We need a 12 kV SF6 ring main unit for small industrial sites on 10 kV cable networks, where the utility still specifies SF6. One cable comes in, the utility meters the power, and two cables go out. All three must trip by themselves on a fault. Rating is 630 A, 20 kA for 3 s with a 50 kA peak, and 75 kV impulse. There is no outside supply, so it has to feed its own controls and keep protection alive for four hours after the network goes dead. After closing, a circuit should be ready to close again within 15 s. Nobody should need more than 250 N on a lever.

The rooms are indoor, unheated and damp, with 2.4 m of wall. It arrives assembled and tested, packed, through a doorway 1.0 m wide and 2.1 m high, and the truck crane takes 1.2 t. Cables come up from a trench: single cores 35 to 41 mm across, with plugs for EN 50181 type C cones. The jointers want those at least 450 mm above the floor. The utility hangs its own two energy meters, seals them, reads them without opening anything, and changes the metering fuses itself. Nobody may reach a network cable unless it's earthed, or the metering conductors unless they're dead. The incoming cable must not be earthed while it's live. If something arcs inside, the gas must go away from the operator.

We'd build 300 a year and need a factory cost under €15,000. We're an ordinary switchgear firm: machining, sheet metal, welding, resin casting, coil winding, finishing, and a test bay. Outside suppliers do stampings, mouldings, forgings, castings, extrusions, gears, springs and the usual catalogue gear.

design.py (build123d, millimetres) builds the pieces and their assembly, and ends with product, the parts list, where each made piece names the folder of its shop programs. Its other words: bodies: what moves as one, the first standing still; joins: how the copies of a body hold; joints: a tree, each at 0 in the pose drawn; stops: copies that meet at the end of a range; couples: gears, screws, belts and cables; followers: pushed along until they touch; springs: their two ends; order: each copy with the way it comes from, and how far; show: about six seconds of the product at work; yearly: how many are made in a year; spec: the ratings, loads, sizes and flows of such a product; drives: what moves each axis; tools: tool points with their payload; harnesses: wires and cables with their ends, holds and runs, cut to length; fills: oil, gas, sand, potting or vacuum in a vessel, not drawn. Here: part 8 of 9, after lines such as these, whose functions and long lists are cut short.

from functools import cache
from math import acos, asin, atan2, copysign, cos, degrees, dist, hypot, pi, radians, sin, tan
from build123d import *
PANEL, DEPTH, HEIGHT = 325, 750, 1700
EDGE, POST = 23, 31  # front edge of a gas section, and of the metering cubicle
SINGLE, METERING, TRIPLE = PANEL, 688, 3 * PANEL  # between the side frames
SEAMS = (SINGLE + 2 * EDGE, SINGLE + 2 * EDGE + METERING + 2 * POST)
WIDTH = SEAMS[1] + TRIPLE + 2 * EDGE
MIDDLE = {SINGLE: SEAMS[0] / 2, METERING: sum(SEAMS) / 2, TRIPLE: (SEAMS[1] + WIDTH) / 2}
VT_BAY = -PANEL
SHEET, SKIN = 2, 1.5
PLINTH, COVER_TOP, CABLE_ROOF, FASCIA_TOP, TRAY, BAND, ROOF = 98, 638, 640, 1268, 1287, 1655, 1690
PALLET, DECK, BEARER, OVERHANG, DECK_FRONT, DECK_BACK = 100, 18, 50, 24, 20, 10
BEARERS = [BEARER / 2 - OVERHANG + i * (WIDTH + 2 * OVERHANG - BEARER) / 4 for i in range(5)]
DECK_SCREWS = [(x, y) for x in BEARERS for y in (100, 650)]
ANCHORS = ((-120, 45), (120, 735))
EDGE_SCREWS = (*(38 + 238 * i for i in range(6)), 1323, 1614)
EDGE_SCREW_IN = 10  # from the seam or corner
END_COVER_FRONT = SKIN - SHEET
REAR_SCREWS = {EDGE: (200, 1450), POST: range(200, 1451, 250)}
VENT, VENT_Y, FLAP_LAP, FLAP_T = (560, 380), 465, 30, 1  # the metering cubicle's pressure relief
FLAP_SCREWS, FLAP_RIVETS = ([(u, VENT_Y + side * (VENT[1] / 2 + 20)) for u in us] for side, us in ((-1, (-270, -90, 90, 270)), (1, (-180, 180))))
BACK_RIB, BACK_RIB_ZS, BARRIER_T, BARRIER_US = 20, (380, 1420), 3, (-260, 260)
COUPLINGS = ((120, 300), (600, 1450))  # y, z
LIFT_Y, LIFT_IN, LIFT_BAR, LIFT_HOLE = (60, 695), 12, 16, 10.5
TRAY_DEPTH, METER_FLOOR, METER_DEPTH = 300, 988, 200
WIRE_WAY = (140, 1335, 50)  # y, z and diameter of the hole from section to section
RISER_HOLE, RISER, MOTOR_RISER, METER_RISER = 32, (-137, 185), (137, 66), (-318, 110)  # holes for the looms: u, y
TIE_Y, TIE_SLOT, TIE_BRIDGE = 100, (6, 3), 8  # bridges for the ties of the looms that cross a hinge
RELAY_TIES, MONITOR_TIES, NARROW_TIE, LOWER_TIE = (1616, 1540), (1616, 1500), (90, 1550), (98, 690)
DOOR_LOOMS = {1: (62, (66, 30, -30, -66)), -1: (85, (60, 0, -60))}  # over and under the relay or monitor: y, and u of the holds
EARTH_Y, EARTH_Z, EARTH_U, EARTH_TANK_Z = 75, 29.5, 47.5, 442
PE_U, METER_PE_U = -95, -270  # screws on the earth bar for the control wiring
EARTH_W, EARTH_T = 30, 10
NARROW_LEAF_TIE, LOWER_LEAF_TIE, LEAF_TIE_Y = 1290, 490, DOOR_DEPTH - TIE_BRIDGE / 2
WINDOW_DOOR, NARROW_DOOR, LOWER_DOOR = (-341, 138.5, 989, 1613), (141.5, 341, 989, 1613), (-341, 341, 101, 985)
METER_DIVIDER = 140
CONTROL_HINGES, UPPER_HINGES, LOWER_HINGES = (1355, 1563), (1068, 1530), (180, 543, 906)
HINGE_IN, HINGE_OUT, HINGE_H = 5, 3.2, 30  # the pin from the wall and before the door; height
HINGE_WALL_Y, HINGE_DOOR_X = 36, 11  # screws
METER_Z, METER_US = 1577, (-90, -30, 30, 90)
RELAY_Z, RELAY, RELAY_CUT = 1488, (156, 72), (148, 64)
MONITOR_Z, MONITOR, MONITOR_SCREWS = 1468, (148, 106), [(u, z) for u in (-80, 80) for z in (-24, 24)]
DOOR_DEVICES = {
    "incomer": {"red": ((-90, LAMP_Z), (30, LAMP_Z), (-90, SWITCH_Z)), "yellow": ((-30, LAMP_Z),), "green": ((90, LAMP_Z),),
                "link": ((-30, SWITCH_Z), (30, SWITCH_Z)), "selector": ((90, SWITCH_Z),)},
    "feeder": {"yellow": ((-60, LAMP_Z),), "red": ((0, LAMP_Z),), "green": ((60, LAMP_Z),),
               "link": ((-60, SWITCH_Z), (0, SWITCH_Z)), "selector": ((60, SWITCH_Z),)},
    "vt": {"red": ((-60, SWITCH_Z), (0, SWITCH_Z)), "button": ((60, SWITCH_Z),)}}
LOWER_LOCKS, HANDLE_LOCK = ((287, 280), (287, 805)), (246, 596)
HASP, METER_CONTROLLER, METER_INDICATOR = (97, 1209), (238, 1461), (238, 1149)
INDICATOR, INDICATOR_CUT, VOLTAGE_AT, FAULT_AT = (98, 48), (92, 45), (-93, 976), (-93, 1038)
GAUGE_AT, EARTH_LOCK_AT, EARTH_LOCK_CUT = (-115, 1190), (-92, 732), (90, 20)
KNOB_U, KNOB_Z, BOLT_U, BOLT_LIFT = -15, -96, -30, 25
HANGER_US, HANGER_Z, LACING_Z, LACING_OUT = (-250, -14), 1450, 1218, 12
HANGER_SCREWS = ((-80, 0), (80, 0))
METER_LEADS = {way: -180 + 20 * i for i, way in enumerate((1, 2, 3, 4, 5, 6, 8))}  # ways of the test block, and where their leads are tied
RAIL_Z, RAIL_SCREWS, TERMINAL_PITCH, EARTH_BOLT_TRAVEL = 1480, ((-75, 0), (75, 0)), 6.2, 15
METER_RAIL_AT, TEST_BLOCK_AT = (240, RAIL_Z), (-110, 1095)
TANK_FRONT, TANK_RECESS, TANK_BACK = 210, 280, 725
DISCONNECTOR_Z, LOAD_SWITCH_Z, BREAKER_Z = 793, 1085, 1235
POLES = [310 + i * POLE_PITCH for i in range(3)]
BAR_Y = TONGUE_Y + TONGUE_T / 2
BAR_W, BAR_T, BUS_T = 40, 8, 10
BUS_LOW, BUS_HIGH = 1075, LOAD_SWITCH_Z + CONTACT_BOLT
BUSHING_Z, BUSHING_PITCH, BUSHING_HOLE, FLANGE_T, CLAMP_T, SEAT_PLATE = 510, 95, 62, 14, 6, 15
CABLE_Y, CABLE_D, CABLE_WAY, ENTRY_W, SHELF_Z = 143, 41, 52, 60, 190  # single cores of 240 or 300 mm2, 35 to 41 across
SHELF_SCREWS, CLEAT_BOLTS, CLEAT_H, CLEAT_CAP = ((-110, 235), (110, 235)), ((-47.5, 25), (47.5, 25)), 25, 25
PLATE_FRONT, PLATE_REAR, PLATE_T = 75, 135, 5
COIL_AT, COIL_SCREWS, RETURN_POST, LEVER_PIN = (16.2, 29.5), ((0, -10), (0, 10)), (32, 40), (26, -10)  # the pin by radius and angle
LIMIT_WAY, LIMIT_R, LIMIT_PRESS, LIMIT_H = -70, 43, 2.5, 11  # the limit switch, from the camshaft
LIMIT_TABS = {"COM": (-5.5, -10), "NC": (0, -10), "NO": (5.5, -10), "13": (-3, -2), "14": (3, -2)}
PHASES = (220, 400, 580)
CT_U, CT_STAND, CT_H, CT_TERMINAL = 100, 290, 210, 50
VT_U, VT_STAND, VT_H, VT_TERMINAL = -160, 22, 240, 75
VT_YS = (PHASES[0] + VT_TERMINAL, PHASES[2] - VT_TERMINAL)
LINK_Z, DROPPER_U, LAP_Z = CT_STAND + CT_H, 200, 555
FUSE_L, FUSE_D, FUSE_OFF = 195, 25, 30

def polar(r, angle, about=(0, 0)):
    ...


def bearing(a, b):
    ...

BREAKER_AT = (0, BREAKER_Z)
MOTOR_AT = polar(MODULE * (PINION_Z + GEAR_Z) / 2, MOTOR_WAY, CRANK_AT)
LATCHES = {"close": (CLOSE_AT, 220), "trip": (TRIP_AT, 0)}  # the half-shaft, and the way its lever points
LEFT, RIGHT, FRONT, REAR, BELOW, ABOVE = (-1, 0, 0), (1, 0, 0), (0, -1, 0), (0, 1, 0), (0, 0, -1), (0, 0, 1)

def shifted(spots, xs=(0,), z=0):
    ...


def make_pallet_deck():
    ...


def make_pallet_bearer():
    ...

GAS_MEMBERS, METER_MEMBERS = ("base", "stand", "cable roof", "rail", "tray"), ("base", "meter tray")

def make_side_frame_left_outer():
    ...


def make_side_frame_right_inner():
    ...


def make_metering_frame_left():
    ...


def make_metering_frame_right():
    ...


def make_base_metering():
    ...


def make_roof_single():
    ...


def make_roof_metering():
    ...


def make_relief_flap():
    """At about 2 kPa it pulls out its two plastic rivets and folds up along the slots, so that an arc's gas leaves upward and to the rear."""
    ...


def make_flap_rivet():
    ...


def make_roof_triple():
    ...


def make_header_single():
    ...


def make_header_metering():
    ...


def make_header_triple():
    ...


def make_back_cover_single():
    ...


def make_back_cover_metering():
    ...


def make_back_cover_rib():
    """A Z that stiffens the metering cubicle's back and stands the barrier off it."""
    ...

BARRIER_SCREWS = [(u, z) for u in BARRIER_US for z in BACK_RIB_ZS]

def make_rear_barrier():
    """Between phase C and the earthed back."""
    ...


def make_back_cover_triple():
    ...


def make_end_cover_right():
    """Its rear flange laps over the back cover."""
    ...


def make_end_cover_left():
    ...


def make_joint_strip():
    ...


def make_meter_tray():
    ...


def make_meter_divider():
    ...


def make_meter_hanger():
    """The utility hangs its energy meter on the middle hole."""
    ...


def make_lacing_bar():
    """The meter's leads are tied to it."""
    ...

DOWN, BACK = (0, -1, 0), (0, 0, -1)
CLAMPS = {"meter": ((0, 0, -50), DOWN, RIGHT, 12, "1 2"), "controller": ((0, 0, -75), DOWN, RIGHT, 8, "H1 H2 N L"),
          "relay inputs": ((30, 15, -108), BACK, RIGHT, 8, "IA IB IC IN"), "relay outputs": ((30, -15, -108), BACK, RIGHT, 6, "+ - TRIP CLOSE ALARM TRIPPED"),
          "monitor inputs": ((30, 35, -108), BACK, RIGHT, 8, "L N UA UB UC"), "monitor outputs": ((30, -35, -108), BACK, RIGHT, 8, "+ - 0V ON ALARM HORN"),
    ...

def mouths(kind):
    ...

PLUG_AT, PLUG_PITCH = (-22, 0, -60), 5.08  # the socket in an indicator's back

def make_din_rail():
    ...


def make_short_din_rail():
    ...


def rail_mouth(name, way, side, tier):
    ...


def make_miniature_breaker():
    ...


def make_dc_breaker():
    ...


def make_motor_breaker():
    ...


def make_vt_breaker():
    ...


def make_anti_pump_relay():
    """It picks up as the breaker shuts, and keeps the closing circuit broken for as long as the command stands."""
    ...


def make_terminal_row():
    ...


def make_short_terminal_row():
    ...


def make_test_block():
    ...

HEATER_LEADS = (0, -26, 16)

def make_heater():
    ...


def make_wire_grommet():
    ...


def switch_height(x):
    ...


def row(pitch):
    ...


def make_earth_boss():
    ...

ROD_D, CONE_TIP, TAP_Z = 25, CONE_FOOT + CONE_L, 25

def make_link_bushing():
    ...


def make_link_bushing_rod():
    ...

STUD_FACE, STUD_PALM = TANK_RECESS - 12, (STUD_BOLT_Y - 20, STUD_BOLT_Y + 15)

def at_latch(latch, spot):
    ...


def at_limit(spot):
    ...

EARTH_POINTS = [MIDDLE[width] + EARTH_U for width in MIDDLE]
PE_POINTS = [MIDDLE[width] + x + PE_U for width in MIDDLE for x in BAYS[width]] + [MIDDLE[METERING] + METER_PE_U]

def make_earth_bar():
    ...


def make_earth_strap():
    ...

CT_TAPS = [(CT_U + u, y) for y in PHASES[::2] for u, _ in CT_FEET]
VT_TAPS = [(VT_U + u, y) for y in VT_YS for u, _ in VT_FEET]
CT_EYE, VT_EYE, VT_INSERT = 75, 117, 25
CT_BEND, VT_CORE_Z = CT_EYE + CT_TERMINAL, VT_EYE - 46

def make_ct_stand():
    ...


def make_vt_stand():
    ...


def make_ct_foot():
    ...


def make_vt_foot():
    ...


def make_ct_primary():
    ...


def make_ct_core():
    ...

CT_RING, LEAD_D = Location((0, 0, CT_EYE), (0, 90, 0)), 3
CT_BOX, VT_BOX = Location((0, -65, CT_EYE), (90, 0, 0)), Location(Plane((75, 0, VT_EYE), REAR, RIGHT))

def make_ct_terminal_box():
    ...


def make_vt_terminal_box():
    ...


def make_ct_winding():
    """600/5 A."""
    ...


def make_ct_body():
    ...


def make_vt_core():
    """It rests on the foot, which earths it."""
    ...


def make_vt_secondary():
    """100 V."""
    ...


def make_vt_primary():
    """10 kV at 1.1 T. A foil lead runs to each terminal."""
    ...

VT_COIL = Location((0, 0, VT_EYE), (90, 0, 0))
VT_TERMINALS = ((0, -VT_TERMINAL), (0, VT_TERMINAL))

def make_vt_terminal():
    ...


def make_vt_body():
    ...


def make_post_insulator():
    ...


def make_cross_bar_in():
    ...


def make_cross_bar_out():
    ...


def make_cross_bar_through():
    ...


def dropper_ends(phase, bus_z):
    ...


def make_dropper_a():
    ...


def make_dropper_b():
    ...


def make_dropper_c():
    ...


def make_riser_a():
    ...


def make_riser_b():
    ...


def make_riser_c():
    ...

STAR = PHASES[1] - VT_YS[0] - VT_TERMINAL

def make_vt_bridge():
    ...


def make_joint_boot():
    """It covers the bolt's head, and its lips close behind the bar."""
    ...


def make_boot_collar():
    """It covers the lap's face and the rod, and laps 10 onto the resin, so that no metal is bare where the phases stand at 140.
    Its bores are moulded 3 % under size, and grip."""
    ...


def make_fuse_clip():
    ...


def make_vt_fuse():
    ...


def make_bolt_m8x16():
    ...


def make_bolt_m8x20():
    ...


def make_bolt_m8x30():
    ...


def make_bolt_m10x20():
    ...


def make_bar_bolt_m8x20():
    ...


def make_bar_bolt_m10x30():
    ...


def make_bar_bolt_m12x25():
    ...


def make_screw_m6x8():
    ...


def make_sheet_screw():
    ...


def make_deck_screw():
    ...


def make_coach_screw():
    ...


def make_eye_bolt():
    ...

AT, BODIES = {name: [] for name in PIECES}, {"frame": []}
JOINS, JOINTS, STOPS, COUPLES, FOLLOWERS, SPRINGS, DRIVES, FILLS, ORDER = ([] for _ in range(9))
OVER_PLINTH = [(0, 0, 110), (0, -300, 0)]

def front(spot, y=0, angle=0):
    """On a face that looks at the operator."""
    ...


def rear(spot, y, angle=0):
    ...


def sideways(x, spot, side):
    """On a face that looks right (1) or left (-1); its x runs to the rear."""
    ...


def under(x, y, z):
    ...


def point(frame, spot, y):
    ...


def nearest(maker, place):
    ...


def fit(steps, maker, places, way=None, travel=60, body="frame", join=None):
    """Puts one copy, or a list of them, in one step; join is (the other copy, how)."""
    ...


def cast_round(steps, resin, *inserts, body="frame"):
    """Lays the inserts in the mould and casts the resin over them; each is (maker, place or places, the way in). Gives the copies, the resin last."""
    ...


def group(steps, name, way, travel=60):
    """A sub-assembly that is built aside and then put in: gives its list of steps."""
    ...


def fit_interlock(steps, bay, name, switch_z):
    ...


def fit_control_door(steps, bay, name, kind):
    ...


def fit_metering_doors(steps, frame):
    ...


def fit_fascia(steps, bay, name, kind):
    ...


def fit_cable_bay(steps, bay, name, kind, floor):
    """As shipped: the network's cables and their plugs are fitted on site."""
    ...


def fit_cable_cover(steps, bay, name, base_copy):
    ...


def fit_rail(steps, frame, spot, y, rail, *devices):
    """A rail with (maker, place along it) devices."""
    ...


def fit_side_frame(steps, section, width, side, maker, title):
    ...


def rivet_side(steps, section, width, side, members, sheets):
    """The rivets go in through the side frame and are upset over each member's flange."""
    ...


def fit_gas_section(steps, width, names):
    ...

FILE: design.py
def fit_metering_section(steps, section):
    floor = fit(steps, make_base_metering, section)
    fit(steps, make_earth_boss, section * Pos(EARTH_U, EARTH_Y, SHEET), ABOVE, 100, join=(floor, "weld"))
    fit(steps, make_vt_stand, section, ABOVE, 100, join=(floor, "weld"))
    fit(steps, make_ct_stand, section, ABOVE, 100, join=(floor, "weld"))
    for i, y in enumerate(VT_YS):
        place, sub = section * Pos(VT_U, y, VT_STAND), group(steps, f"metering VT {i + 1}", ABOVE, 300)
        _, winding, _, box, *_ = cast_round(sub, (make_vt_body, place, ABOVE), (make_vt_core, place, None), (make_vt_secondary, place * VT_COIL, "wound"),
                                            (make_vt_primary, place * VT_COIL, "wound"), (make_vt_terminal_box, place * VT_BOX, RIGHT), (make_vt_foot, place, BELOW),
                                            (make_vt_terminal, [place * Pos(u, v, VT_H - VT_INSERT) for u, v in VT_TERMINALS], ABOVE))
        JOINS.append([winding, box, "solder"])
    for i, y in enumerate(PHASES[::2]):
        place, sub = section * Pos(CT_U, y, CT_STAND), group(steps, f"metering CT {i + 1}", ABOVE, 300)
        _, winding, _, box, *_ = cast_round(sub, (make_ct_body, place, ABOVE), (make_ct_core, place * CT_RING, None), (make_ct_winding, place * CT_RING, "wound"),
                                            (make_ct_primary, place, LEFT), (make_ct_terminal_box, place * CT_BOX, FRONT), (make_ct_foot, place, BELOW))
        sub[2]["turn"] = {"at": point(place, (0, CT_BEND), 0), "axis": REAR, "angle": 90}  # the primary is hooked through the ring
        JOINS.append([winding, box, "solder"])
    fit(steps, make_bolt_m8x16, [section * Pos(u, y, top + 5) for top, taps in ((VT_STAND, VT_TAPS), (CT_STAND, CT_TAPS)) for u, y in taps], ABOVE, 30)
    fit(steps, make_post_insulator, section * Pos(CT_U, PHASES[1], CT_STAND), ABOVE, 220)
    fit(steps, make_bar_bolt_m12x25, section * under(CT_U, PHASES[1], CT_STAND - 4), BELOW, 30)

    terminal = VT_STAND + VT_H
    fit(steps, make_vt_bridge, section * Pos(VT_U, PHASES[1], terminal), ABOVE, 250)
    fit(steps, make_bolt_m8x16, [section * Pos(VT_U, PHASES[1] + side * STAR, terminal + 5) for side in (-1, 1)], ABOVE, 250)
    feet = [section * Pos(VT_U, y, terminal + 5 * (y == PHASES[1])) for y in PHASES]
    lower = fit(steps, make_fuse_clip, feet, ABOVE, 250)
    fit(steps, make_bolt_m8x16, [foot * Pos(0, 0, 3) for foot in feet], ABOVE, 250)
    for maker, ys in ((make_cross_bar_in, PHASES[::2]), (make_cross_bar_out, PHASES[::2]), (make_cross_bar_through, PHASES[1:2])):
        fit(steps, maker, [section * Pos(0, y, LINK_Z) for y in ys], ABOVE, 100)
    fit(steps, make_bar_bolt_m12x25, [section * Pos(CT_U + u, y, LINK_Z + BAR_T) for y in PHASES for u in ((0,) if y == PHASES[1] else (-CT_TERMINAL, CT_TERMINAL))], ABOVE, 100)
    feet = [section * under(VT_U, y, LINK_Z) for y in PHASES]
    upper = fit(steps, make_fuse_clip, feet, LEFT, 250)
    fit(steps, make_bolt_m8x16, [foot * Pos(0, 0, 3) for foot in feet], BELOW, 20)

    fit_side_frame(steps, section, METERING, -1, make_metering_frame_left, "metering")
    sub, wall = group(steps, "meter tray", ABOVE, 750), METER_DEPTH - SHEET
    tray = fit(sub, make_meter_tray, section)
    fit(sub, make_meter_divider, section * Pos(METER_DIVIDER, 0, 0), FRONT, 200, join=(tray, "weld"))
    fit(sub, make_lacing_bar, section * Pos(TEST_BLOCK_AT[0], wall, LACING_Z), FRONT, 200, join=(tray, "weld"))
    fit(sub, make_meter_hanger, [section * Pos(u, wall, HANGER_Z) for u in HANGER_US], FRONT, 200)
    fit(sub, make_sheet_screw, [section * front(spot, wall - 3) for spot in shifted(HANGER_SCREWS, HANGER_US, HANGER_Z)], FRONT, 200)
    fit_side_frame(steps, section, METERING, 1, make_metering_frame_right, "metering")
    for side in (-1, 1):
        rivet_side(steps, section, METERING, side, METER_MEMBERS, (floor, tray))
        fit(steps, make_wire_grommet, section * sideways(side * METERING / 2, WIRE_WAY[:2], side), (side, 0, 0))
    return lower, upper


def fit_back(steps, place, maker, width):
    if width != METERING:
        fit(steps, maker, place, REAR)
        return
    sub = group(steps, "metering back", REAR)
    sheet = fit(sub, maker, place)
    fit(sub, make_back_cover_rib, [place * Pos(0, 0, z) for z in BACK_RIB_ZS], FRONT, join=(sheet, "weld"))  # spot-welded
    fit(sub, make_rear_barrier, place * Pos(0, -BACK_RIB, 0), FRONT)
    fit(sub, make_sheet_screw, [place * front(spot, -BACK_RIB - BARRIER_T) for spot in BARRIER_SCREWS], FRONT)


def fit_lineup(steps):
    fit(steps, make_pallet_bearer, [Pos(x, 0, 0) for x in BEARERS])
    fit(steps, make_pallet_deck, Pos(0, 0, PALLET), ABOVE)
    fit(steps, make_deck_screw, [Pos(x, y, PALLET) for x, y in DECK_SCREWS], ABOVE)
    sections = {width: Pos(x, 0, PALLET) for width, x in MIDDLE.items()}
    floors = {TRIPLE: fit_gas_section(group(steps, "three-way section", ABOVE), TRIPLE, ["VT panel", "feeder 1", "feeder 2"])}
    holders = fit_metering_section(group(steps, "metering section", LEFT, 1200), sections[METERING])
    floors[SINGLE] = fit_gas_section(group(steps, "incomer section", LEFT, 600), SINGLE, ["incomer"])
    for (u, y), way in zip(ANCHORS, (-1, 1)):
        fit(steps, make_coach_screw, [Pos(x + u, y, PALLET + SHEET) for x in MIDDLE.values()], [(0, 0, 130), (0, 120 * way, 0)])

    metering = sections[METERING]
    for side, bus_z, makers in ((-1, BUS_LOW, (make_dropper_a, make_dropper_b, make_dropper_c)), (1, BUS_HIGH, (make_riser_a, make_riser_b, make_riser_c))):
        inward = (-side, 0, 0)
        fit(steps, make_bolt_m10x20, [metering * sideways(side * METERING / 2, spot, -side) for spot in COUPLINGS], inward, 25)
        ends = [dropper_ends(phase, bus_z) for phase in range(3)]
        slants = [Rot(0, 0, side * bearing(lap, top)) for lap, top in ends]
        seats = [metering * sideways(side * DROPPER_U, top, side) * slant for (_, top), slant in zip(ends, slants)]
        for collar, seat in zip(fit(steps, make_boot_collar, seats, inward, 30), seats):
            JOINS.extend([nearest(maker, seat), collar, "press"] for maker in (make_link_bushing, make_link_bushing_rod))
        bars = [fit(steps, maker, metering * sideways(side * DROPPER_U, lap, side) * slant, REAR, 600) for maker, (lap, _), slant in zip(makers, ends, slants)]
        fit(steps, make_bar_bolt_m12x25, [metering * sideways(side * DROPPER_U, top, -side) for _, top in ends], inward, 30)
        fit(steps, make_bar_bolt_m10x30, [metering * sideways(side * (DROPPER_U - BAR_T), lap, -side) for lap, _ in ends], inward, 35)
        for bar, (_, top), slant in zip(bars, ends, slants):
            fit(steps, make_joint_boot, metering * sideways(side * DROPPER_U, top, side) * slant, inward, 30, join=(bar, "snap"))

    fuses = fit(steps, make_vt_fuse, [metering * Pos(VT_U - FUSE_OFF, y, (VT_STAND + VT_H + LINK_Z - FUSE_L) / 2) for y in PHASES], [(-60, 0, 0), (0, -DEPTH, 0)])
    JOINS.extend([clip, fuse, "snap"] for clips in holders for clip, fuse in zip(clips, fuses))

    fit(steps, make_earth_bar, Pos(0, EARTH_Y, PALLET + EARTH_Z), RIGHT, WIDTH + 50)
    fit(steps, make_earth_strap, [sections[width] * Pos(EARTH_U, 0, 0) for width in floors], [(0, -20, 0), (0, 0, 70), (0, -280, 0)])
    for x, width in zip(EARTH_POINTS, MIDDLE):  # the longer ones also hold a strap
        fit(steps, make_bolt_m8x30 if width in floors else make_bolt_m8x20, Pos(x, EARTH_Y, PALLET + EARTH_Z + EARTH_T * (1 + (width in floors))), OVER_PLINTH)
    fit(steps, make_bar_bolt_m8x20, [sections[width] * front((EARTH_U, EARTH_TANK_Z), STUD_FACE - EARTH_T) for width in floors], FRONT, 300)
    fit(steps, make_screw_m6x8, [Pos(x, EARTH_Y, PALLET + EARTH_Z + EARTH_T) for x in PE_POINTS], OVER_PLINTH)

    for width, x, name, kind in PANELS:
        bay = sections[width] * Pos(x, 0, 0)
        fit_rail(steps, bay, (0, RAIL_Z), TRAY_DEPTH - SHEET, make_din_rail, (make_heater, -125 if kind == "vt" else -142), (make_vt_breaker if kind == "vt" else make_dc_breaker, -89),
                 (make_miniature_breaker, -62), (make_terminal_row, 40), *[(make_motor_breaker, -107), (make_anti_pump_relay, 127)] * (kind != "vt"))
        fit_cable_bay(steps, bay, name, kind, floors[width])
        fit_cable_cover(steps, bay, name, floors[width])
        fit_interlock(steps, bay, name, switch_height(x))
        fit_fascia(steps, bay, name, kind)
        fit_control_door(steps, bay, name, kind)
    fit_rail(steps, metering, TEST_BLOCK_AT, METER_DEPTH - SHEET, make_din_rail, (make_vt_breaker, -110), (make_test_block, 0), (make_heater, 120))
    fit_rail(steps, metering, METER_RAIL_AT, METER_DEPTH - SHEET, make_short_din_rail, (make_dc_breaker, -78), (make_miniature_breaker, -50), (make_short_terminal_row, 20))
    fit_metering_doors(steps, metering)

    for (width, section), back, top, strip in zip(sections.items(), (make_back_cover_single, make_back_cover_metering, make_back_cover_triple),
                                                  (make_roof_single, make_roof_metering, make_roof_triple), (make_header_single, make_header_metering, make_header_triple)):
        sub = group(steps, top.piece, ABOVE, 100)
        sheet = fit(sub, top, section)
        fit(sub, strip, section, FRONT, join=(sheet, "weld"))  # spot-welded
        if width == METERING:
            fit(sub, make_relief_flap, section * Pos(0, 0, ROOF), ABOVE)
            fit(sub, make_sheet_screw, [section * Pos(*spot, ROOF + FLAP_T) for spot in FLAP_SCREWS], ABOVE)
            fit(sub, make_flap_rivet, [section * Pos(*spot, ROOF + FLAP_T) for spot in FLAP_RIVETS], ABOVE, join=(sheet, "snap"))
        fit_back(steps, section * Pos(0, DEPTH - SKIN, 0), back, width)
    corners = [x + side * (width / 2 + LIFT_IN) for width, x in MIDDLE.items() for side in (-1, 1)]
    fit(steps, make_eye_bolt, [Pos(x, y, PALLET + ROOF) * Rot(0, 0, 75) for x in corners for y in LIFT_Y], ABOVE)
    fit(steps, make_end_cover_left, Pos(0, 0, PALLET), LEFT)
    fit(steps, make_end_cover_right, Pos(WIDTH, 0, PALLET), RIGHT)
    fit(steps, make_joint_strip, [Pos(x, 0, PALLET) for x in SEAMS], FRONT)
    ends, seams = (EDGE_SCREW_IN, WIDTH - EDGE_SCREW_IN), [x + side * EDGE_SCREW_IN for x in SEAMS for side in (-1, 1)]
    fit(steps, make_sheet_screw, [front((x, PALLET + z), END_COVER_FRONT * (x in ends)) for x in (*ends, *seams) for z in EDGE_SCREWS], FRONT)
    fit(steps, make_sheet_screw, [rear((x, PALLET + z), DEPTH + SHEET * (x in ends)) for x in (*ends, *seams)
                                  for z in REAR_SCREWS[POST if SEAMS[0] < x < SEAMS[1] else EDGE]], REAR)


PANELS = ((SINGLE, 0, "incomer", "incomer"), (TRIPLE, VT_BAY, "VT panel", "vt"), (TRIPLE, 0, "feeder 1", "feeder"), (TRIPLE, PANEL, "feeder 2", "feeder"))
fit_lineup(ORDER)
DOORS = {each["name"]: each for each in JOINTS if each["name"].endswith("door")}
INCOMER = Pos(MIDDLE[SINGLE], 0, PALLET)
SHUT = 328  # the camshaft's turn with the poles shut
THROWN, DEAD_CENTRE = ("incomer switch socket", "VT panel switch socket", "feeder 1 earth socket", "feeder 2 switch socket"), 65
BOLT_HELD = BOLT_LIFT - 5.4  # a cover bolt that rests on its feeler


def worked(part, value):
    return {f"{name} {part}": value for name in ("incomer", "feeder 2")}


# ================================================================ wiring
HARNESSES = []
TOP, BOTTOM, INNER, OUTER = 1, -1, 0, 1  # sides and tiers of the rail terminals
RAIL_WALL, METER_WALL, SIDE_WALL, LOOM_Z = TRAY_DEPTH - SHEET, METER_DEPTH - SHEET, -PANEL / 2, 1620
SPIRAL, TIES = "spiral", "ties"
PHASE_COLOURS = {"A": "yellow", "B": "green", "C": "red"}
# Size and colour of each net's wire, and its lasting amps. A prime marks the same wire beyond a device.
NETS = {"L": ("2.5 mm2 brown", 4.5), "N": ("2.5 mm2 blue", 4.5), "BUS+": ("2.5 mm2 red", 3), "BUS-": ("2.5 mm2 black", 3), "PE": ("4 mm2 green-yellow", 0),
        "L1": ("1 mm2 brown", 0.2), "N1": ("1 mm2 blue", 0.2), "H1": ("0.75 mm2 brown", 0.15), "H2": ("0.75 mm2 blue", 0.15), "LOCK": ("0.75 mm2 grey", 0.2),
        "+24V": ("1.5 mm2 red", 0.5), "0V": ("1.5 mm2 black", 0.5), "M+": ("1.5 mm2 red", 0.5), "M-": ("1.5 mm2 black", 0.5),
        "IN": ("2.5 mm2 black", 5), "BOND": ("4 mm2 green-yellow flex", 0),
        **{net: ("1.5 mm2 grey", 0.03) for net in ("TRIP", "CLOSE", "ONCE", "READY", "MOTOR", "CHARGED", "SHUT", "OPEN", "ALARM", "TRIPPED", "ON", "HORN")},
        **{kind + phase: (f"{size} mm2 {colour}", amps) for kind, size, amps in (("I", 2.5, 5), ("M", 4, 5), ("U", 2.5, 0.5)) for phase, colour in PHASE_COLOURS.items()}}
# The nets on the ways of each terminal row, from way 1. Bridges join like nets, and each transformer's return to PE.
SUPPLY_WAYS = "L N BUS+ BUS- H1 H2 N1 L1"
BREAKER_WAYS = f"{SUPPLY_WAYS} IA IB IC IN PE +24V 0V M- 0V M+ 0V +24V TRIP CLOSE CHARGED SHUT OPEN"
VOLTAGE_WAYS, METER_WAYS = f"{SUPPLY_WAYS} UA UB UC PE PE BUS+ BUS-", f"{SUPPLY_WAYS} +24V 0V 0V LOCK PE"
TEST_WAYS = "MA MA' MC MC' UA UB UB UC 0V LOCK H1 H2 PE"


def leg_length(points, start, end):
    """Free length of a loom through these points, that leaves and arrives along these ways."""
    legs = [b - a for a, b in zip(points, points[1:])]
    ways = [start, *(a.normalized() + b.normalized() for a, b in zip(legs, legs[1:])), end]
    return 5 * round(0.5 + sum(leg.length * (1 + (radians(leg.get_angle(a)) ** 2 + radians(leg.get_angle(b)) ** 2) / 10) for leg, a, b in zip(legs, ways, ways[1:])) / 5)


class Harness:
    """Places and ways are in the frame of a panel, those of a unit's clamps in the unit's own."""

    def __init__(self, name, frame, after):
        self.frame, self.ends, self.holds, self.runs, self.wires, self.cables, self.stations = frame, {}, {}, [], [], [], {}
        HARNESSES.append({"name": name, "after": self.find(*after)[0], "ends": self.ends, "holds": self.holds, "runs": self.runs, "wires": self.wires, "cables": self.cables})

    def place(self, at):
        return self.frame.position + Vector(at)

    def find(self, piece, u=0, z=0, y=0):
        """The copy whose origin lies nearest, and its place. piece: its name, or how several names begin."""
        names = [piece] if piece in AT else [name for name in AT if name.startswith(piece)]
        return min(((f"{name}-{i + 1}", place) for name in names for i, place in enumerate(AT[name])),
                   key=lambda copy: (copy[1].position - self.place((u, y, z))).length)

    def end(self, unit, pins, out, along, by="ferrule", lead=5):
        """unit: a copy and the frame that the pins and ways are given in."""
        copy, place = unit
        pins = {str(pin): (place * Pos(at)).position for pin, at in pins.items()}
        at, (out, along) = sum(pins.values(), Vector()) / len(pins), ((place * Pos(way)).position - place.position for way in (out, along))
        key = f"X{len(self.ends) + 1}"
        self.ends[key] = {"on": copy, "by": by, "at": list(at), "out": list(out), "row": list(along)}
        if not by.startswith("pluggable"):
            self.ends[key]["pins"] = {pin: list(spot) for pin, spot in pins.items()}
        self.stations[key] = at + out * lead, out
        return key

    def clamps(self, kind, *unit):
        return self.end(self.find(*unit), mouths(kind), *CLAMPS[kind][1:3])

    def plug(self, pins, *unit):
        return self.end(self.find(*unit), {1: PLUG_AT}, BACK, RIGHT, f"pluggable {PLUG_PITCH} {pins}", 10)

    def leads(self, piece, at, out, along=REAR):
        """The two wires that a unit comes with."""
        return self.end((self.find(piece, at[0], at[2])[0], self.frame), {pin: Vector(at) + Vector(along) * 4 * (pin - 1.5) for pin in (1, 2)}, out, along, "lead", 0)

    def cap(self, at, out):
        key = f"X{len(self.ends) + 1}"
        self.ends[key] = {"by": "splice", "at": list(self.place(at)), "along": out}
        self.stations[key] = self.place(at), Vector(out)
        return key

    def rail(self, ways, side, tier=INNER, piece="Terminal row", at=(0, RAIL_Z), earth=False):
        """earth: way 13 also takes a wire in its outer clamp, pin E."""
        pins = {way: rail_mouth(piece, way, side, tier) for way in ways} | ({"E": rail_mouth(piece, 13, side, OUTER)} if earth else {})
        return self.end(self.find(piece, *at), pins, (0, side, 0), RIGHT)

    def earth_lug(self, u):
        return self.end((self.find("Screw M6x8", u, EARTH_Z, EARTH_Y)[0], self.frame), {1: (u, EARTH_Y, EARTH_Z + EARTH_T)}, LEFT, ABOVE, "ring M6", 18)

    def tap(self, pin, indicator, *near):
        """A bushing's tap, with its screened lead to that pin of an indicator."""
        end, phase = self.end(self.find("Bushing screen", *near), {1: (0, -35, TAP_Z)}, DOWN, RIGHT, "bullet", 14), "ABC"[pin - 1]
        self.cables.append({"kind": "1x0.25 screened cable", "d": 3, "from": end, "to": indicator, "cores": [[f"TAP {phase}", "1", str(pin), PHASE_COLOURS[phase], 0]]})
        return end

    def hold(self, on, at, along, tie=False):
        """An adhesive tie mount on this copy, or a tie round it."""
        key = f"T{len(self.holds) + 1}"
        self.holds[key] = {**({"tie": on} if tie else {"by": "tape", "on": on}), "at": list(self.place(at)), "along": along}
        self.stations[key] = self.place(at), Vector(along)
        return key

    def run(self, *via, cover=None):
        """Ends, holds and points in turn; a number gives the free length where it must be more than the way asks."""
        laid, stops = [via[0]], [i for i, item in enumerate(via) if isinstance(item, str)]
        for i, k in zip(stops, stops[1:]):
            (a, start), (b, end) = self.stations[via[i]], self.stations[via[k]]
            points = [a, *(self.place(item) for item in via[i:k] if isinstance(item, tuple)), b]
            start *= copysign(1, start.dot(points[1] - a)) if via[i] in self.holds else 1
            end *= copysign(1, end.dot(b - points[-2])) if via[k] in self.holds else -1
            laid += [via[i + 1] if isinstance(via[i + 1], int) else leg_length(points, start, end), *map(list, points[1:-1]), via[k]]
        self.runs.append({"via": laid, "cover": cover} if cover else laid)

    def wire(self, net, *pins, thin=False):
        """From (end, pin) to (end, pin), and on as a daisy chain. An indicator's plug takes thin wire."""
        size, amps = NETS[net.rstrip("'")]
        size = f"0.75 {size.partition(' ')[2]}" if thin else size
        self.wires += [[net, f"{a[0]}.{a[1]}", f"{b[0]}.{b[1]}", size, amps] for a, b in zip(pins, pins[1:])]

    def fan(self, terminals, nets, unit, pins, thin=False):
        """From ways of a terminal row to a unit: {way: pin}."""
        for way, pin in pins.items():
            self.wire(nets.split()[way - 1], (terminals, way), (unit, pin), thin=thin)


def wire_door_bond(frame, name, wall_u, z):
    """Under the screws of a door's lowest hinge."""
    side = copysign(1, -wall_u)
    h = Harness(f"{name} bond", frame, ("Sheet screw", wall_u, z, HINGE_WALL_Y))
    door_u = wall_u + side * (HINGE_IN + HINGE_DOOR_X)
    door = h.end((h.find("Screw M4x5", door_u, z)[0], frame), {1: (door_u, SKIN, z)}, ABOVE, REAR, "ring M4", 11)
    wall = h.end((h.find("Sheet screw", wall_u, z, HINGE_WALL_Y)[0], frame), {1: (wall_u + 2.4 * side, HINGE_WALL_Y, z)}, ABOVE, (side, 0, 0), "ring M4", 11)
    h.run(door, 190, (wall_u + 40 * side, 35, z + 85), wall)
    h.wire("BOND", (door, 1), (wall, 1))


def wire_jumper(frame, name, terminals, nets, device, side, ways, out, rise, tier=OUTER):
    """An arch from ways of a terminal row to a device on its rail: {way: pole}. terminals: the row's piece and its spot.
    The crown stands so far out from the wall, and so far over or under the rail."""
    piece, at = terminals
    h = Harness(name, frame, (device if device == "Anti-pump relay" else piece, *at))
    ends = h.rail(ways, side, tier, piece, at), h.rail(sorted(ways.values()), side, INNER, device, at)
    (first, last), wall = (h.stations[end][0].X - frame.position.X for end in ends), h.find(piece, *at)[1].position.Y
    h.run(ends[0], *((first + k * (last - first), wall - out, at[1] + side * rise) for k in ((0.25, 0.75) if abs(last - first) > 80 else (0.5,))), ends[1])
    h.fan(ends[0], nets, ends[1], ways)


def wire_rail(frame, name, terminals, nets):
    """Each panel takes both buses through breakers of its own. The VT panel's breakers lie behind the supply VT's two windings."""
    def jumper(title, *how):
        wire_jumper(frame, f"{name} {title}", terminals, nets, *how)

    jumper("AC feed", "Miniature breaker", TOP, {1: 1, 2: 2}, 38, 80)
    if nets == VOLTAGE_WAYS:
        jumper("voltages", "VT breaker", TOP, {9: 1, 11: 2}, 55, 100)
        return
    plus = nets.split().index("+24V") + 1
    jumper("AC loads", "Miniature breaker", BOTTOM, {7: 2, 8: 1}, 70, 85)
    jumper("DC feed", "DC breaker", TOP, {3: 1, 4: 2}, 50, 102)
    jumper("DC loads", "DC breaker", BOTTOM, {plus: 1, plus + 1: 2}, 90, 92)
    if nets == BREAKER_WAYS:
        jumper("closing command", "Anti-pump relay", TOP, {19: 3, 22: 2, 24: 1}, 42, 80)
        jumper("motor feed", "Motor breaker", TOP, {3: 1, 4: 2}, 20, 105, INNER)
        jumper("motor supply", "Motor breaker", BOTTOM, {16: 2, 18: 1}, 112, 100)


def wire_heater(frame, name, row_piece, at, y, nets, ways):
    h = Harness(f"{name} heater", frame, (row_piece, *at) if at[1] == RAIL_Z else ("Heater", *at))
    u = h.find("Heater", at[0] - 60, at[1])[1].position.X - frame.position.X
    terminals, heater = h.rail(ways, BOTTOM, INNER, row_piece, at), h.leads("Heater", (u, y - HEATER_LEADS[2], at[1] + HEATER_LEADS[1]), BELOW, RIGHT)
    other = h.stations[terminals][0].X - frame.position.X
    h.run(terminals, *((other + k * (u - other), y - 5, at[1] - 72) for k in (0.25, 0.75)), heater)
    h.fan(terminals, nets, heater, dict(zip(ways, (1, 2))))


def wire_control_door(bay, name, kind, wall, tray):
    """Two looms lie along the relay or monitor, cross the hinge in loops, and go on as one to the terminals."""
    h, vt = Harness(f"{name} door", bay, ("Sheet screw", SIDE_WALL, CONTROL_HINGES[1], HINGE_WALL_Y)), kind == "vt"
    piece, z, half, nets = ("VT monitor", MONITOR_Z, MONITOR[1] / 2, VOLTAGE_WAYS) if vt else ("Relay", RELAY_Z, RELAY_CUT[1] / 2, BREAKER_WAYS)
    unit = h.find(piece, 0, z)[0]
    inputs, outputs = (h.clamps(f"{'monitor' if vt else 'relay'} {row}", piece, 0, z) for row in ("inputs", "outputs"))
    side, back = h.hold(wall, (SIDE_WALL + 9, 220, LOOM_Z), REAR), h.hold(tray, (-50, RAIL_WALL - 9, LOOM_Z), RIGHT)
    h.run(side, back, cover=SPIRAL)

    def loom(end, sign, loop):
        (y, us), level = DOOR_LOOMS[sign], z + sign * (half + 6)
        holds = {u: h.hold(unit, (u, y, level), RIGHT, tie=u == us[-1]) for u in us}
        h.run(holds[us[0]], (100, 105, level - 6 * sign), (65, 150, level - 18 * sign), end)
        h.run(holds[us[0]], *(item for a, b in zip(us, us[1:]) for item in (a - b, holds[b])), loop,
              h.hold(wall, (SIDE_WALL + 7, TIE_Y, (MONITOR_TIES if vt else RELAY_TIES)[sign < 0]), REAR, tie=True), side, cover=SPIRAL)
        return holds

    def device(piece, kind, spot):
        end, holds = h.clamps(kind, piece, *spot), upper if spot[1] > z else lower
        hold = holds[min(holds, key=lambda u: abs(spot[0] - u - 1))]
        h.run(hold, 5 * round((h.stations[end][0] - h.stations[hold][0]).length / 5) + 35, end)
        return end

    upper, lower = loom(inputs, 1, 255), loom(outputs, -1, 275)
    controller = h.clamps("controller", "Humidity controller", METER_US[0], METER_Z)
    h.run(upper[-66], (-48, 80, z + half + 12), (-72, 96, z + half + 16), controller)
    meters = [device("Meter", "meter", (u, METER_Z)) for u in METER_US[1:]]
    measured, control = (h.rail(ways, TOP) for ways in (((1, 2, 5, 6, 9, 10, 11), (14, 15)) if vt else (range(5, 13), range(19, 26))))
    for end in (measured, control):
        h.run(back, end, cover=TIES)
    h.fan(measured, nets, controller, {5: "H1", 6: "H2"})

    devices = DOOR_DEVICES[kind]
    lamps = [device("Lamp", "lamp", spot) for colour in ("yellow", "green", "red") for spot in devices.get(colour, ())]
    if vt:
        lamps.append(device("Buzzer", "lamp", devices["button"][0]))
        for way, pin in ((1, "L"), (2, "N")):
            h.wire(pin, (inputs, pin), (measured, way), (controller, pin))
        for i, phase in enumerate("ABC"):
            h.wire(f"U{phase}", (measured, 9 + i), (meters[i], 1), (meters[i - 1], 2), (inputs, f"U{phase}"))
        h.fan(control, nets, outputs, {14: "+", 15: "-"})
        signals = [(net, outputs, net) for net in ("ON", "ALARM", "HORN")]
    else:
        h.fan(measured, nets, controller, {7: "N", 8: "L"})
        h.fan(measured, nets, inputs, {12: "IN"})
        for i, phase in enumerate("ABC"):
            h.wire(f"I{phase}", (measured, 9 + i), (meters[i], 1))
            h.wire(f"I{phase}'", (meters[i], 2), (inputs, f"I{phase}"))
        selector = device("Selector", "selector", devices["selector"][0])
        h.wire("0V", (control, 19), (outputs, "-"))
        h.wire("+24V", (control, 20), (selector, "+"), (outputs, "+"))
        for way, net, spot in zip((21, 22), ("TRIP", "CLOSE"), devices["link"]):
            link = device("Trip link", "link", spot)
            h.wire(f"{net}'", (outputs, net), (link, 1))
            h.wire(net, (link, 2), (selector, net), (control, way))
        signals = [("CHARGED", control, 23), ("OPEN", control, 25), ("SHUT", control, 24), ("ALARM", outputs, "ALARM"), ("TRIPPED", outputs, "TRIPPED")]
    for lamp_end, (net, *source) in zip(lamps, signals):
        h.wire(net, source, (lamp_end, "+"))
    h.wire("0V", (outputs, "0V" if vt else "-"), *((lamp_end, "-") for lamp_end in sorted(lamps, key=lambda end: -h.stations[end][0].X)))

def wire_mechanism(bay, name, tray):
    """Down the right edge of the breaker's front plate, and round under the motor."""
    h = Harness(f"{name} mechanism", bay, ("Anti-pump relay", 0, RAIL_Z))
    plate, y, edge = h.find("Breaker front plate")[0], PLATE_FRONT - 7, 144
    terminals, auxiliary = h.rail((*range(16, 22), 23, 24, 25), BOTTOM), h.clamps("auxiliary", "Auxiliary switch", *BREAKER_AT)
    anti_pump = h.rail([2], BOTTOM, piece="Anti-pump relay")
    top, side, foot = h.hold(plate, (edge, y, 1245), ABOVE), h.hold(plate, (edge, y, 1050), ABOVE), h.hold(plate, (110, y, 972), RIGHT)
    fork = h.hold(tray, (88, RAIL_WALL - 7, 1365), ABOVE)
    for end in (terminals, anti_pump):
        h.run(end, fork)
    h.run(fork, h.hold(tray, (MOTOR_RISER[0] - 10, 200, TRAY + 7), REAR), (MOTOR_RISER[0], 100, TRAY + 38), (*MOTOR_RISER, TRAY), top, cover=SPIRAL)
    h.run(top, (edge, y - 14, 1110), side, (edge - 5, y, 990), foot, cover=SPIRAL)
    h.run(top, (125, 50, BREAKER_Z - 10), (85, 46, BREAKER_Z), auxiliary)
    coils = {}
    for latch, (_, way) in LATCHES.items():
        (u, z), out = at_latch(latch, (COIL_AT[0] + 10, COIL_AT[1])), polar(1, way)
        coils[latch] = h.leads("Release solenoid", (u, PLATE_FRONT - 13, z), (out[0], 0, out[1]))
    motor = h.leads("Charging motor", (MOTOR_AT[0] + 21, 30, MOTOR_AT[1]), RIGHT)
    limit = h.end(h.find("Limit switch", *at_limit((0, 0))), {pin: (*spot, LIMIT_H) for pin, spot in LIMIT_TABS.items()}, ABOVE, RIGHT, "spade 4.8", 12)
    h.run(top, coils["trip"])
    h.run(side, motor)
    h.run(foot, (40, y - 4, 972), (15, y - 5, 995), coils["close"])
    h.run(foot, (70, 45, 980), (64, 28, 1012), limit)
    h.fan(terminals, BREAKER_WAYS, auxiliary, {20: "31", 21: "23", 24: "34", 25: "32"})
    h.fan(terminals, BREAKER_WAYS, limit, {18: "COM", 23: "NO"})
    h.wire("ONCE", (anti_pump, 2), (limit, "13"))
    h.wire("READY", (limit, "14"), (auxiliary, "11"))
    for net, source, load, way in (("MOTOR", (limit, "NC"), motor, 16), ("TRIP'", (auxiliary, "24"), coils["trip"], 17), ("READY'", (auxiliary, "12"), coils["close"], 19)):
        h.wire(net, source, (load, 1))
        h.wire(BREAKER_WAYS.split()[way - 1], (load, 2), (terminals, way))


def wire_riser(bay, name, kind, wall, tray):
    """From the earth bar and the cable compartment up the tank's front; the fascia's units have slack for taking it off."""
    vt = kind == "vt"
    h = Harness(f"{name} riser", bay, ("Battery",) if vt else ("Fascia screw", *SHELF_SCREWS[0], TANK_RECESS))
    tank = h.find("Tank shell")[0]
    low, high = (h.hold(wall, (SIDE_WALL + 9, RISER[1], z), ABOVE) for z in (340, 530))
    lock_hold, middle, upper, top = (h.hold(tank, (-150, TANK_FRONT - 9, z), ABOVE) for z in (800, 900, 1130, 1215))
    last = h.hold(tray, (-70, RAIL_WALL - 9, TRAY + 45), RIGHT)
    h.run(low, high, (*RISER, CABLE_ROOF), lock_hold, middle, upper, top, (*RISER, TRAY + 15), (-110, 235, TRAY + 50), last, cover=SPIRAL)
    indicator = h.plug(7, "Voltage indicator", *VOLTAGE_AT)
    h.run(middle, 220, indicator, cover=TIES)
    for pin, (u, _) in enumerate(row(BUSHING_PITCH), 1):
        h.run(h.tap(pin, indicator, u, BUSHING_Z, TANK_RECESS), (u - 25, 235 - 10 * pin, 430 - 5 * pin), *[(-125, 195, 440 - 5 * pin)] * (pin > 1), high)
    terminals, lug = h.rail((10, 13, 14, 15) if vt else range(9, 16), BOTTOM, earth=True), h.earth_lug(PE_U)
    h.run(last, terminals, cover=TIES)
    h.run(lug, (SIDE_WALL + 16, EARTH_Y, 63), *(h.hold(wall, (SIDE_WALL + 5, EARTH_Y, z), ABOVE) for z in (110, 230)), low)
    h.wire("PE", (lug, 1), (terminals, "E"))
    h.wire("PE", (terminals, 13), (indicator, 4), thin=True)
    if vt:
        source, battery = h.clamps("supply VT", "Supply VT"), h.clamps("battery", "Battery")
        for piece, pins, way in (("Miniature breaker", ("L", "N"), (-40, RAIL_WALL - 40, TRAY + 85)), ("VT breaker", ("UA", "UC"), (-50, RAIL_WALL - 58, TRAY + 80))):
            breaker = h.rail((1, 2), BOTTOM, piece=piece)
            h.run(last, way, breaker)
            for pole, pin in enumerate(pins, 1):
                h.wire(f"{pin}'", (source, pin), (breaker, pole))
        h.fan(terminals, VOLTAGE_WAYS, source, {10: "UB"})
        h.run(battery, (5, 188, 795), h.hold(tank, (-60, TANK_FRONT - 5, 805), RIGHT), (-125, 200, 830), middle)
        h.fan(terminals, VOLTAGE_WAYS, battery, {14: "+", 15: "-"})
    else:
        source, sensors = (h.clamps(row_kind, "Ring CT", 0, SHELF_Z) for row_kind in ("ring CT", "fault sensors"))
        fault = h.plug(6, "Fault indicator", *FAULT_AT)
        h.run(middle, 290, fault, cover=TIES)
        h.run(sensors, (-30, 205, 290), (-115, 205, 290), low)
        h.fan(terminals, BREAKER_WAYS, source, {9: "IA", 10: "IB", 11: "IC", 12: "IN"})
        h.fan(terminals, BREAKER_WAYS, fault, {14: 1, 15: 2}, thin=True)
        h.cables.append({"kind": "4x0.25 screened cable", "d": 4.5, "from": sensors, "to": fault,
                         "cores": [[f"S{phase}", f"S{phase}", str(pin), PHASE_COLOURS.get(phase, "black"), 0] for pin, phase in enumerate("ABCN", 3)]})
    h.run(source, low, cover=TIES)
    if kind == "incomer":
        lock = h.leads("Earthing lock", (EARTH_LOCK_AT[0] - 15, 40, EARTH_LOCK_AT[1]), REAR, RIGHT)
        h.run(lock_hold, 245, lock)
        h.wire("+24V", (fault, 1), (indicator, 5), thin=True)
        h.wire("LOCK", (indicator, 6), (lock, 1))
        h.wire("0V", (fault, 2), (indicator, 7), (lock, 2), thin=True)


def wire_bus(frame, name, left, right, after, *route):
    """The AC and DC bus from one terminal row to the next on its right. left, right: the row's piece and its spot.
    route: points, and holds as (piece, place, way along)."""
    h = Harness(f"bus to {name}", frame, after)
    ends = h.rail(range(1, 5), BOTTOM, OUTER, *left), h.rail(range(1, 5), BOTTOM, INNER, *right)
    h.run(ends[0], *(h.hold(h.find(item[0], item[1][0])[0], *item[1:]) if isinstance(item[0], str) else item for item in route), ends[1], cover=SPIRAL)
    h.fan(ends[0], SUPPLY_WAYS, ends[1], {way: way for way in range(1, 5)})


def wire_metering(frame):
    short, test_block, wall_u = "Short terminal row", ("Test block", TEST_BLOCK_AT), METERING / 2
    h = Harness("metering transformers", frame, ("Sheet screw", -wall_u, LOWER_HINGES[0], HINGE_WALL_Y))
    floor, stand_copy, side, tray, door = (h.find(piece)[0] for piece in ("Base metering", "CT stand", "Metering frame left", "Meter tray", "Lower door"))
    rear_hold, front_hold = (h.hold(floor, (-35, y - 90, 9), REAR) for y in VT_YS[::-1])
    corner, foot, middle, upper, top = h.hold(floor, (-140, 130, 10), RIGHT), *(h.hold(side, (8 - wall_u, LOWER_TIE[0], z), ABOVE, tie=z == LOWER_TIE[1])
                                                                                 for z in (150, 420, LOWER_TIE[1], 860))
    terminals, breaker = h.rail((1, 2, 3, 4, 6, 7, 9, 10, 13), BOTTOM, OUTER, *test_block), h.rail((1, 2), TOP, INNER, "VT breaker", TEST_BLOCK_AT)
    last, lug = h.hold(tray, (-195, 160, METER_FLOOR + 9), RIGHT), h.earth_lug(METER_PE_U)
    h.run(rear_hold, front_hold, corner, (-280, 115, 20), foot, middle, upper, top, (*METER_RISER, METER_FLOOR), (-280, 125, METER_FLOOR + 45), last, cover=SPIRAL)
    h.run(last, terminals)
    h.run(last, (-165, 155, 1030), (-185, 170, 1110), (-200, 168, 1172), breaker)
    h.run(lug, (22 - wall_u, EARTH_Y, 65), foot)
    h.fan(terminals, TEST_WAYS, lug, {13: 1})
    for pole, (y, hold, net) in enumerate(zip(VT_YS, (front_hold, rear_hold), ("UA'", "UC'")), 1):
        end = h.clamps("secondary", "VT terminal box", VT_U, VT_STAND + VT_EYE, y)
        h.run(end, (-38, y - 10, VT_STAND + VT_EYE - 45), hold)
        h.wire(net, (end, pole), (breaker, pole))
        h.fan(terminals, TEST_WAYS, end, {5 + pole: 3 - pole})
    for y, ways in zip(PHASES[::2], ((1, 2), (3, 4))):
        end = h.clamps("secondary", "CT terminal box", CT_U, CT_STAND + CT_EYE, y)
        if y == PHASES[0]:
            h.run(end, (CT_U, 97, 325), h.hold(stand_copy, (0, PHASES[0] - 80, 170), ABOVE), corner)
        else:
            h.run(end, (CT_U - 15, 458, 335), h.hold(stand_copy, (5, 470, CT_STAND + 5), RIGHT), (-32, 465, 240), (-32, 460, 60), rear_hold)
        h.fan(terminals, TEST_WAYS, end, dict(zip(ways, (1, 2))))
    lock = h.leads("Solenoid door lock", (HANDLE_LOCK[0] - 8.8, 12, HANDLE_LOCK[1]), LEFT, ABOVE)
    on_pane = h.hold(h.find("Door pane")[0], (20, SKIN + 5, HANDLE_LOCK[1]), RIGHT)
    first, second, third = (h.hold(door, (u, SKIN + 3, z), RIGHT) for u, z in ((160, HANDLE_LOCK[1]), (-125, HANDLE_LOCK[1]), (-270, LOWER_LEAF_TIE - 50)))
    leaf = h.hold(door, (LOWER_DOOR[0] + SKIN + 3.5, LEAF_TIE_Y, LOWER_LEAF_TIE), ABOVE, tie=True)
    h.run(lock, first, on_pane, second, third, leaf, 245, upper, cover="sleeve")
    h.fan(terminals, TEST_WAYS, lock, {9: 2, 10: 1})

    h = Harness("narrow door", frame, ("Sheet screw", wall_u, UPPER_HINGES[0], HINGE_WALL_Y))
    door, side = h.find("Narrow door")[0], h.find("Metering frame right")[0]
    terminals = h.rail((*range(5, 11), 12, 13), TOP, INNER, short, METER_RAIL_AT)
    controller, indicator = h.clamps("controller", "Humidity controller", *METER_CONTROLLER), h.plug(7, "Voltage indicator", *METER_INDICATOR)
    leaf = h.hold(door, (NARROW_DOOR[1] - SKIN - 6.5, LEAF_TIE_Y, NARROW_LEAF_TIE), ABOVE, tie=True)
    fixed, branch = h.hold(side, (wall_u - 8, *NARROW_TIE), ABOVE, tie=True), h.hold(door, (275, SKIN + 7, NARROW_LEAF_TIE - 55), RIGHT)
    h.run(branch, leaf, 300, fixed, cover=SPIRAL)
    h.run(fixed, (310, 140, 1610), terminals, cover=TIES)
    h.run(branch, (238, 40, 1290), controller, cover=TIES)
    h.run(branch, (230, 50, 1225), (218, 115, 1185), indicator, cover=TIES)
    h.fan(terminals, METER_WAYS, controller, {5: "H1", 6: "H2", 7: "N", 8: "L"})
    h.fan(terminals, METER_WAYS, indicator, {9: 5, 10: 7, 12: 6, 13: 4}, thin=True)
    # The indicator senses the bars themselves, on the link bushings' taps, so a blown VT fuse can't free the door. Its leads run between the frames.
    (y, z, _), seam, holds = WIRE_WAY, wall_u + POST, []
    for pin, pole_y in enumerate(POLES, 1):
        holds.insert(0, h.hold(h.find("Side frame left inner")[0], (seam + EDGE - 6, pole_y - 30, z - 15), REAR))
        tap = h.tap(pin, indicator, seam, BUS_HIGH, pole_y + BAR_Y)
        h.run(tap, holds[0])
        h.ends[tap]["after"] = h.holds[holds[0]]["after"] = "@three-way section"  # before the sections are coupled
    h.run(*holds, (seam + 10, y + 50, z + 5), (wall_u + 8, y + 9, z + 10), (wall_u - 20, y + 15, z + 40), h.hold(side, (wall_u - 5, 165, 1470), ABOVE),
          (wall_u - 6, 160, 1570), (wall_u - 6, 125, 1597), fixed, cover=TIES)

    h = Harness("test block link", frame, (short, *METER_RAIL_AT))
    ways = {5: 11, 6: 12, 11: 9, 12: 10, 13: 13}
    terminals, block_end = h.rail(ways, BOTTOM, INNER, short, METER_RAIL_AT), h.rail(ways.values(), TOP, INNER, *test_block)
    first, second = h.hold(tray, (270, METER_WALL - 6, 1380), ABOVE), h.hold(tray, (-30, METER_WALL - 6, 1190), RIGHT)
    h.run(terminals, first)
    h.run(first, (225, y + 10, z - 12), (METER_DIVIDER, y, z - 12), (95, y + 15, 1260), (50, 170, 1195), second, cover=SPIRAL)
    h.run(second, block_end)
    h.fan(terminals, METER_WAYS, block_end, ways)

    for way, u in METER_LEADS.items():  # tied up, each in a closed-end crimp, until the utility fits its meters
        h, y = Harness(f"meter lead {way}", frame, (short, *METER_RAIL_AT)), METER_WALL - LACING_OUT - 3.5
        terminals, cap = h.rail([way], TOP, OUTER, *test_block), h.cap((u, y, LACING_Z + 20), BELOW)
        h.run(terminals, h.hold(h.find("Lacing bar")[0], (u, y, LACING_Z), ABOVE, tie=True), 20, cap)
        h.fan(terminals, TEST_WAYS, cap, {way: 1})

    wire_rail(frame, "metering", (short, METER_RAIL_AT), METER_WAYS)
    wire_jumper(frame, "metering voltages", test_block, TEST_WAYS, "VT breaker", BOTTOM, {5: 1, 8: 2}, 10, 72, INNER)
    wire_heater(frame, "metering", *test_block, METER_WALL, TEST_WAYS, (11, 12))
    for name, u, z in (("window door", -wall_u, UPPER_HINGES[0]), ("narrow door", wall_u, UPPER_HINGES[0]), ("lower door", -wall_u, LOWER_HINGES[0])):
        wire_door_bond(frame, name, u, z)


def wire_lineup():
    y, z, _ = WIRE_WAY
    metering, long_row, short_row = Pos(MIDDLE[METERING], 0, PALLET), "Terminal row", ("Short terminal row", METER_RAIL_AT)
    for i, (width, x, name, kind) in enumerate(PANELS):
        bay, tray = Pos(MIDDLE[width] + x, 0, PALLET), "Control tray single-1" if width == SINGLE else "Control tray triple-1"
        walls = (f"Control divider-{i - 1}", f"Bay partition-{i - 1}") if kind == "feeder" else [f"Side frame left {'inner' if i else 'outer'}-1"] * 2
        wire_rail(bay, name, (long_row, (0, RAIL_Z)), VOLTAGE_WAYS if kind == "vt" else BREAKER_WAYS)
        wire_heater(bay, name, long_row, (0, RAIL_Z), RAIL_WALL, SUPPLY_WAYS, (5, 6))
        if kind != "vt":
            wire_mechanism(bay, name, tray)
        wire_riser(bay, name, kind, walls[1], tray)
        wire_control_door(bay, name, kind, walls[0], tray)
        wire_door_bond(bay, f"{name} door", SIDE_WALL, CONTROL_HINGES[0])
        if kind == "feeder":
            wire_bus(bay, name, (long_row, (-PANEL, RAIL_Z)), (long_row, (0, RAIL_Z)), (long_row, 0, RAIL_Z), (-PANEL - 15, 250, 1360),
                     ("Control tray", (60 - PANEL, 170, TRAY + 6), RIGHT), (SIDE_WALL, y, z + 10), (-105, 190, z + 30), ("Control tray", (-70, RAIL_WALL - 6, 1380), RIGHT))
    wire_metering(metering)
    right, left = (MIDDLE[width] + x - MIDDLE[METERING] for width, x in ((TRIPLE, VT_BAY), (SINGLE, 0)))
    after = (short_row[0], *METER_RAIL_AT)
    wire_bus(metering, "VT panel", short_row, (long_row, (right, RAIL_Z)), after, (250, 150, 1365), (METERING / 2, y, z), (right + SIDE_WALL, y, z + 5), (right - 105, 190, z + 30),
             ("Control tray triple", (right - 70, RAIL_WALL - 6, 1380), RIGHT))
    wire_bus(metering, "metering", (long_row, (left, RAIL_Z)), short_row, after, (left - 15, 250, 1360), ("Control tray single", (left + 60, 170, TRAY + 6), RIGHT),
             (left - SIDE_WALL, y, z + 10), (-METERING / 2, y, z + 5), (-320, 165, 1280), ("Metering frame left", (6 - METERING / 2, 175, 1180), ABOVE), (-305, 90, 1060),
             *(("Meter tray", (u, 70, METER_FLOOR + 6), RIGHT) for u in (-220, -80, 60)), ("Meter divider", (METER_DIVIDER - 7, 100, 1130), ABOVE),
             (110, 125, 1290), (METER_DIVIDER, y + 8, z + 8), (205, 175, 1375))


wire_lineup()

if __name__ == "__main__":
    assembly = Compound(children=[
        *[at * make_pallet_deck() for at in AT["Pallet deck"]],  # Pallet deck
        *[at * make_pallet_bearer() for at in AT["Pallet bearer"]],  # Pallet bearer
        *[at * make_side_frame_left_outer() for at in AT["Side frame left outer"]],  # Side frame left outer
        *[at * make_side_frame_right_inner() for at in AT["Side frame right inner"]],  # Side frame right inner
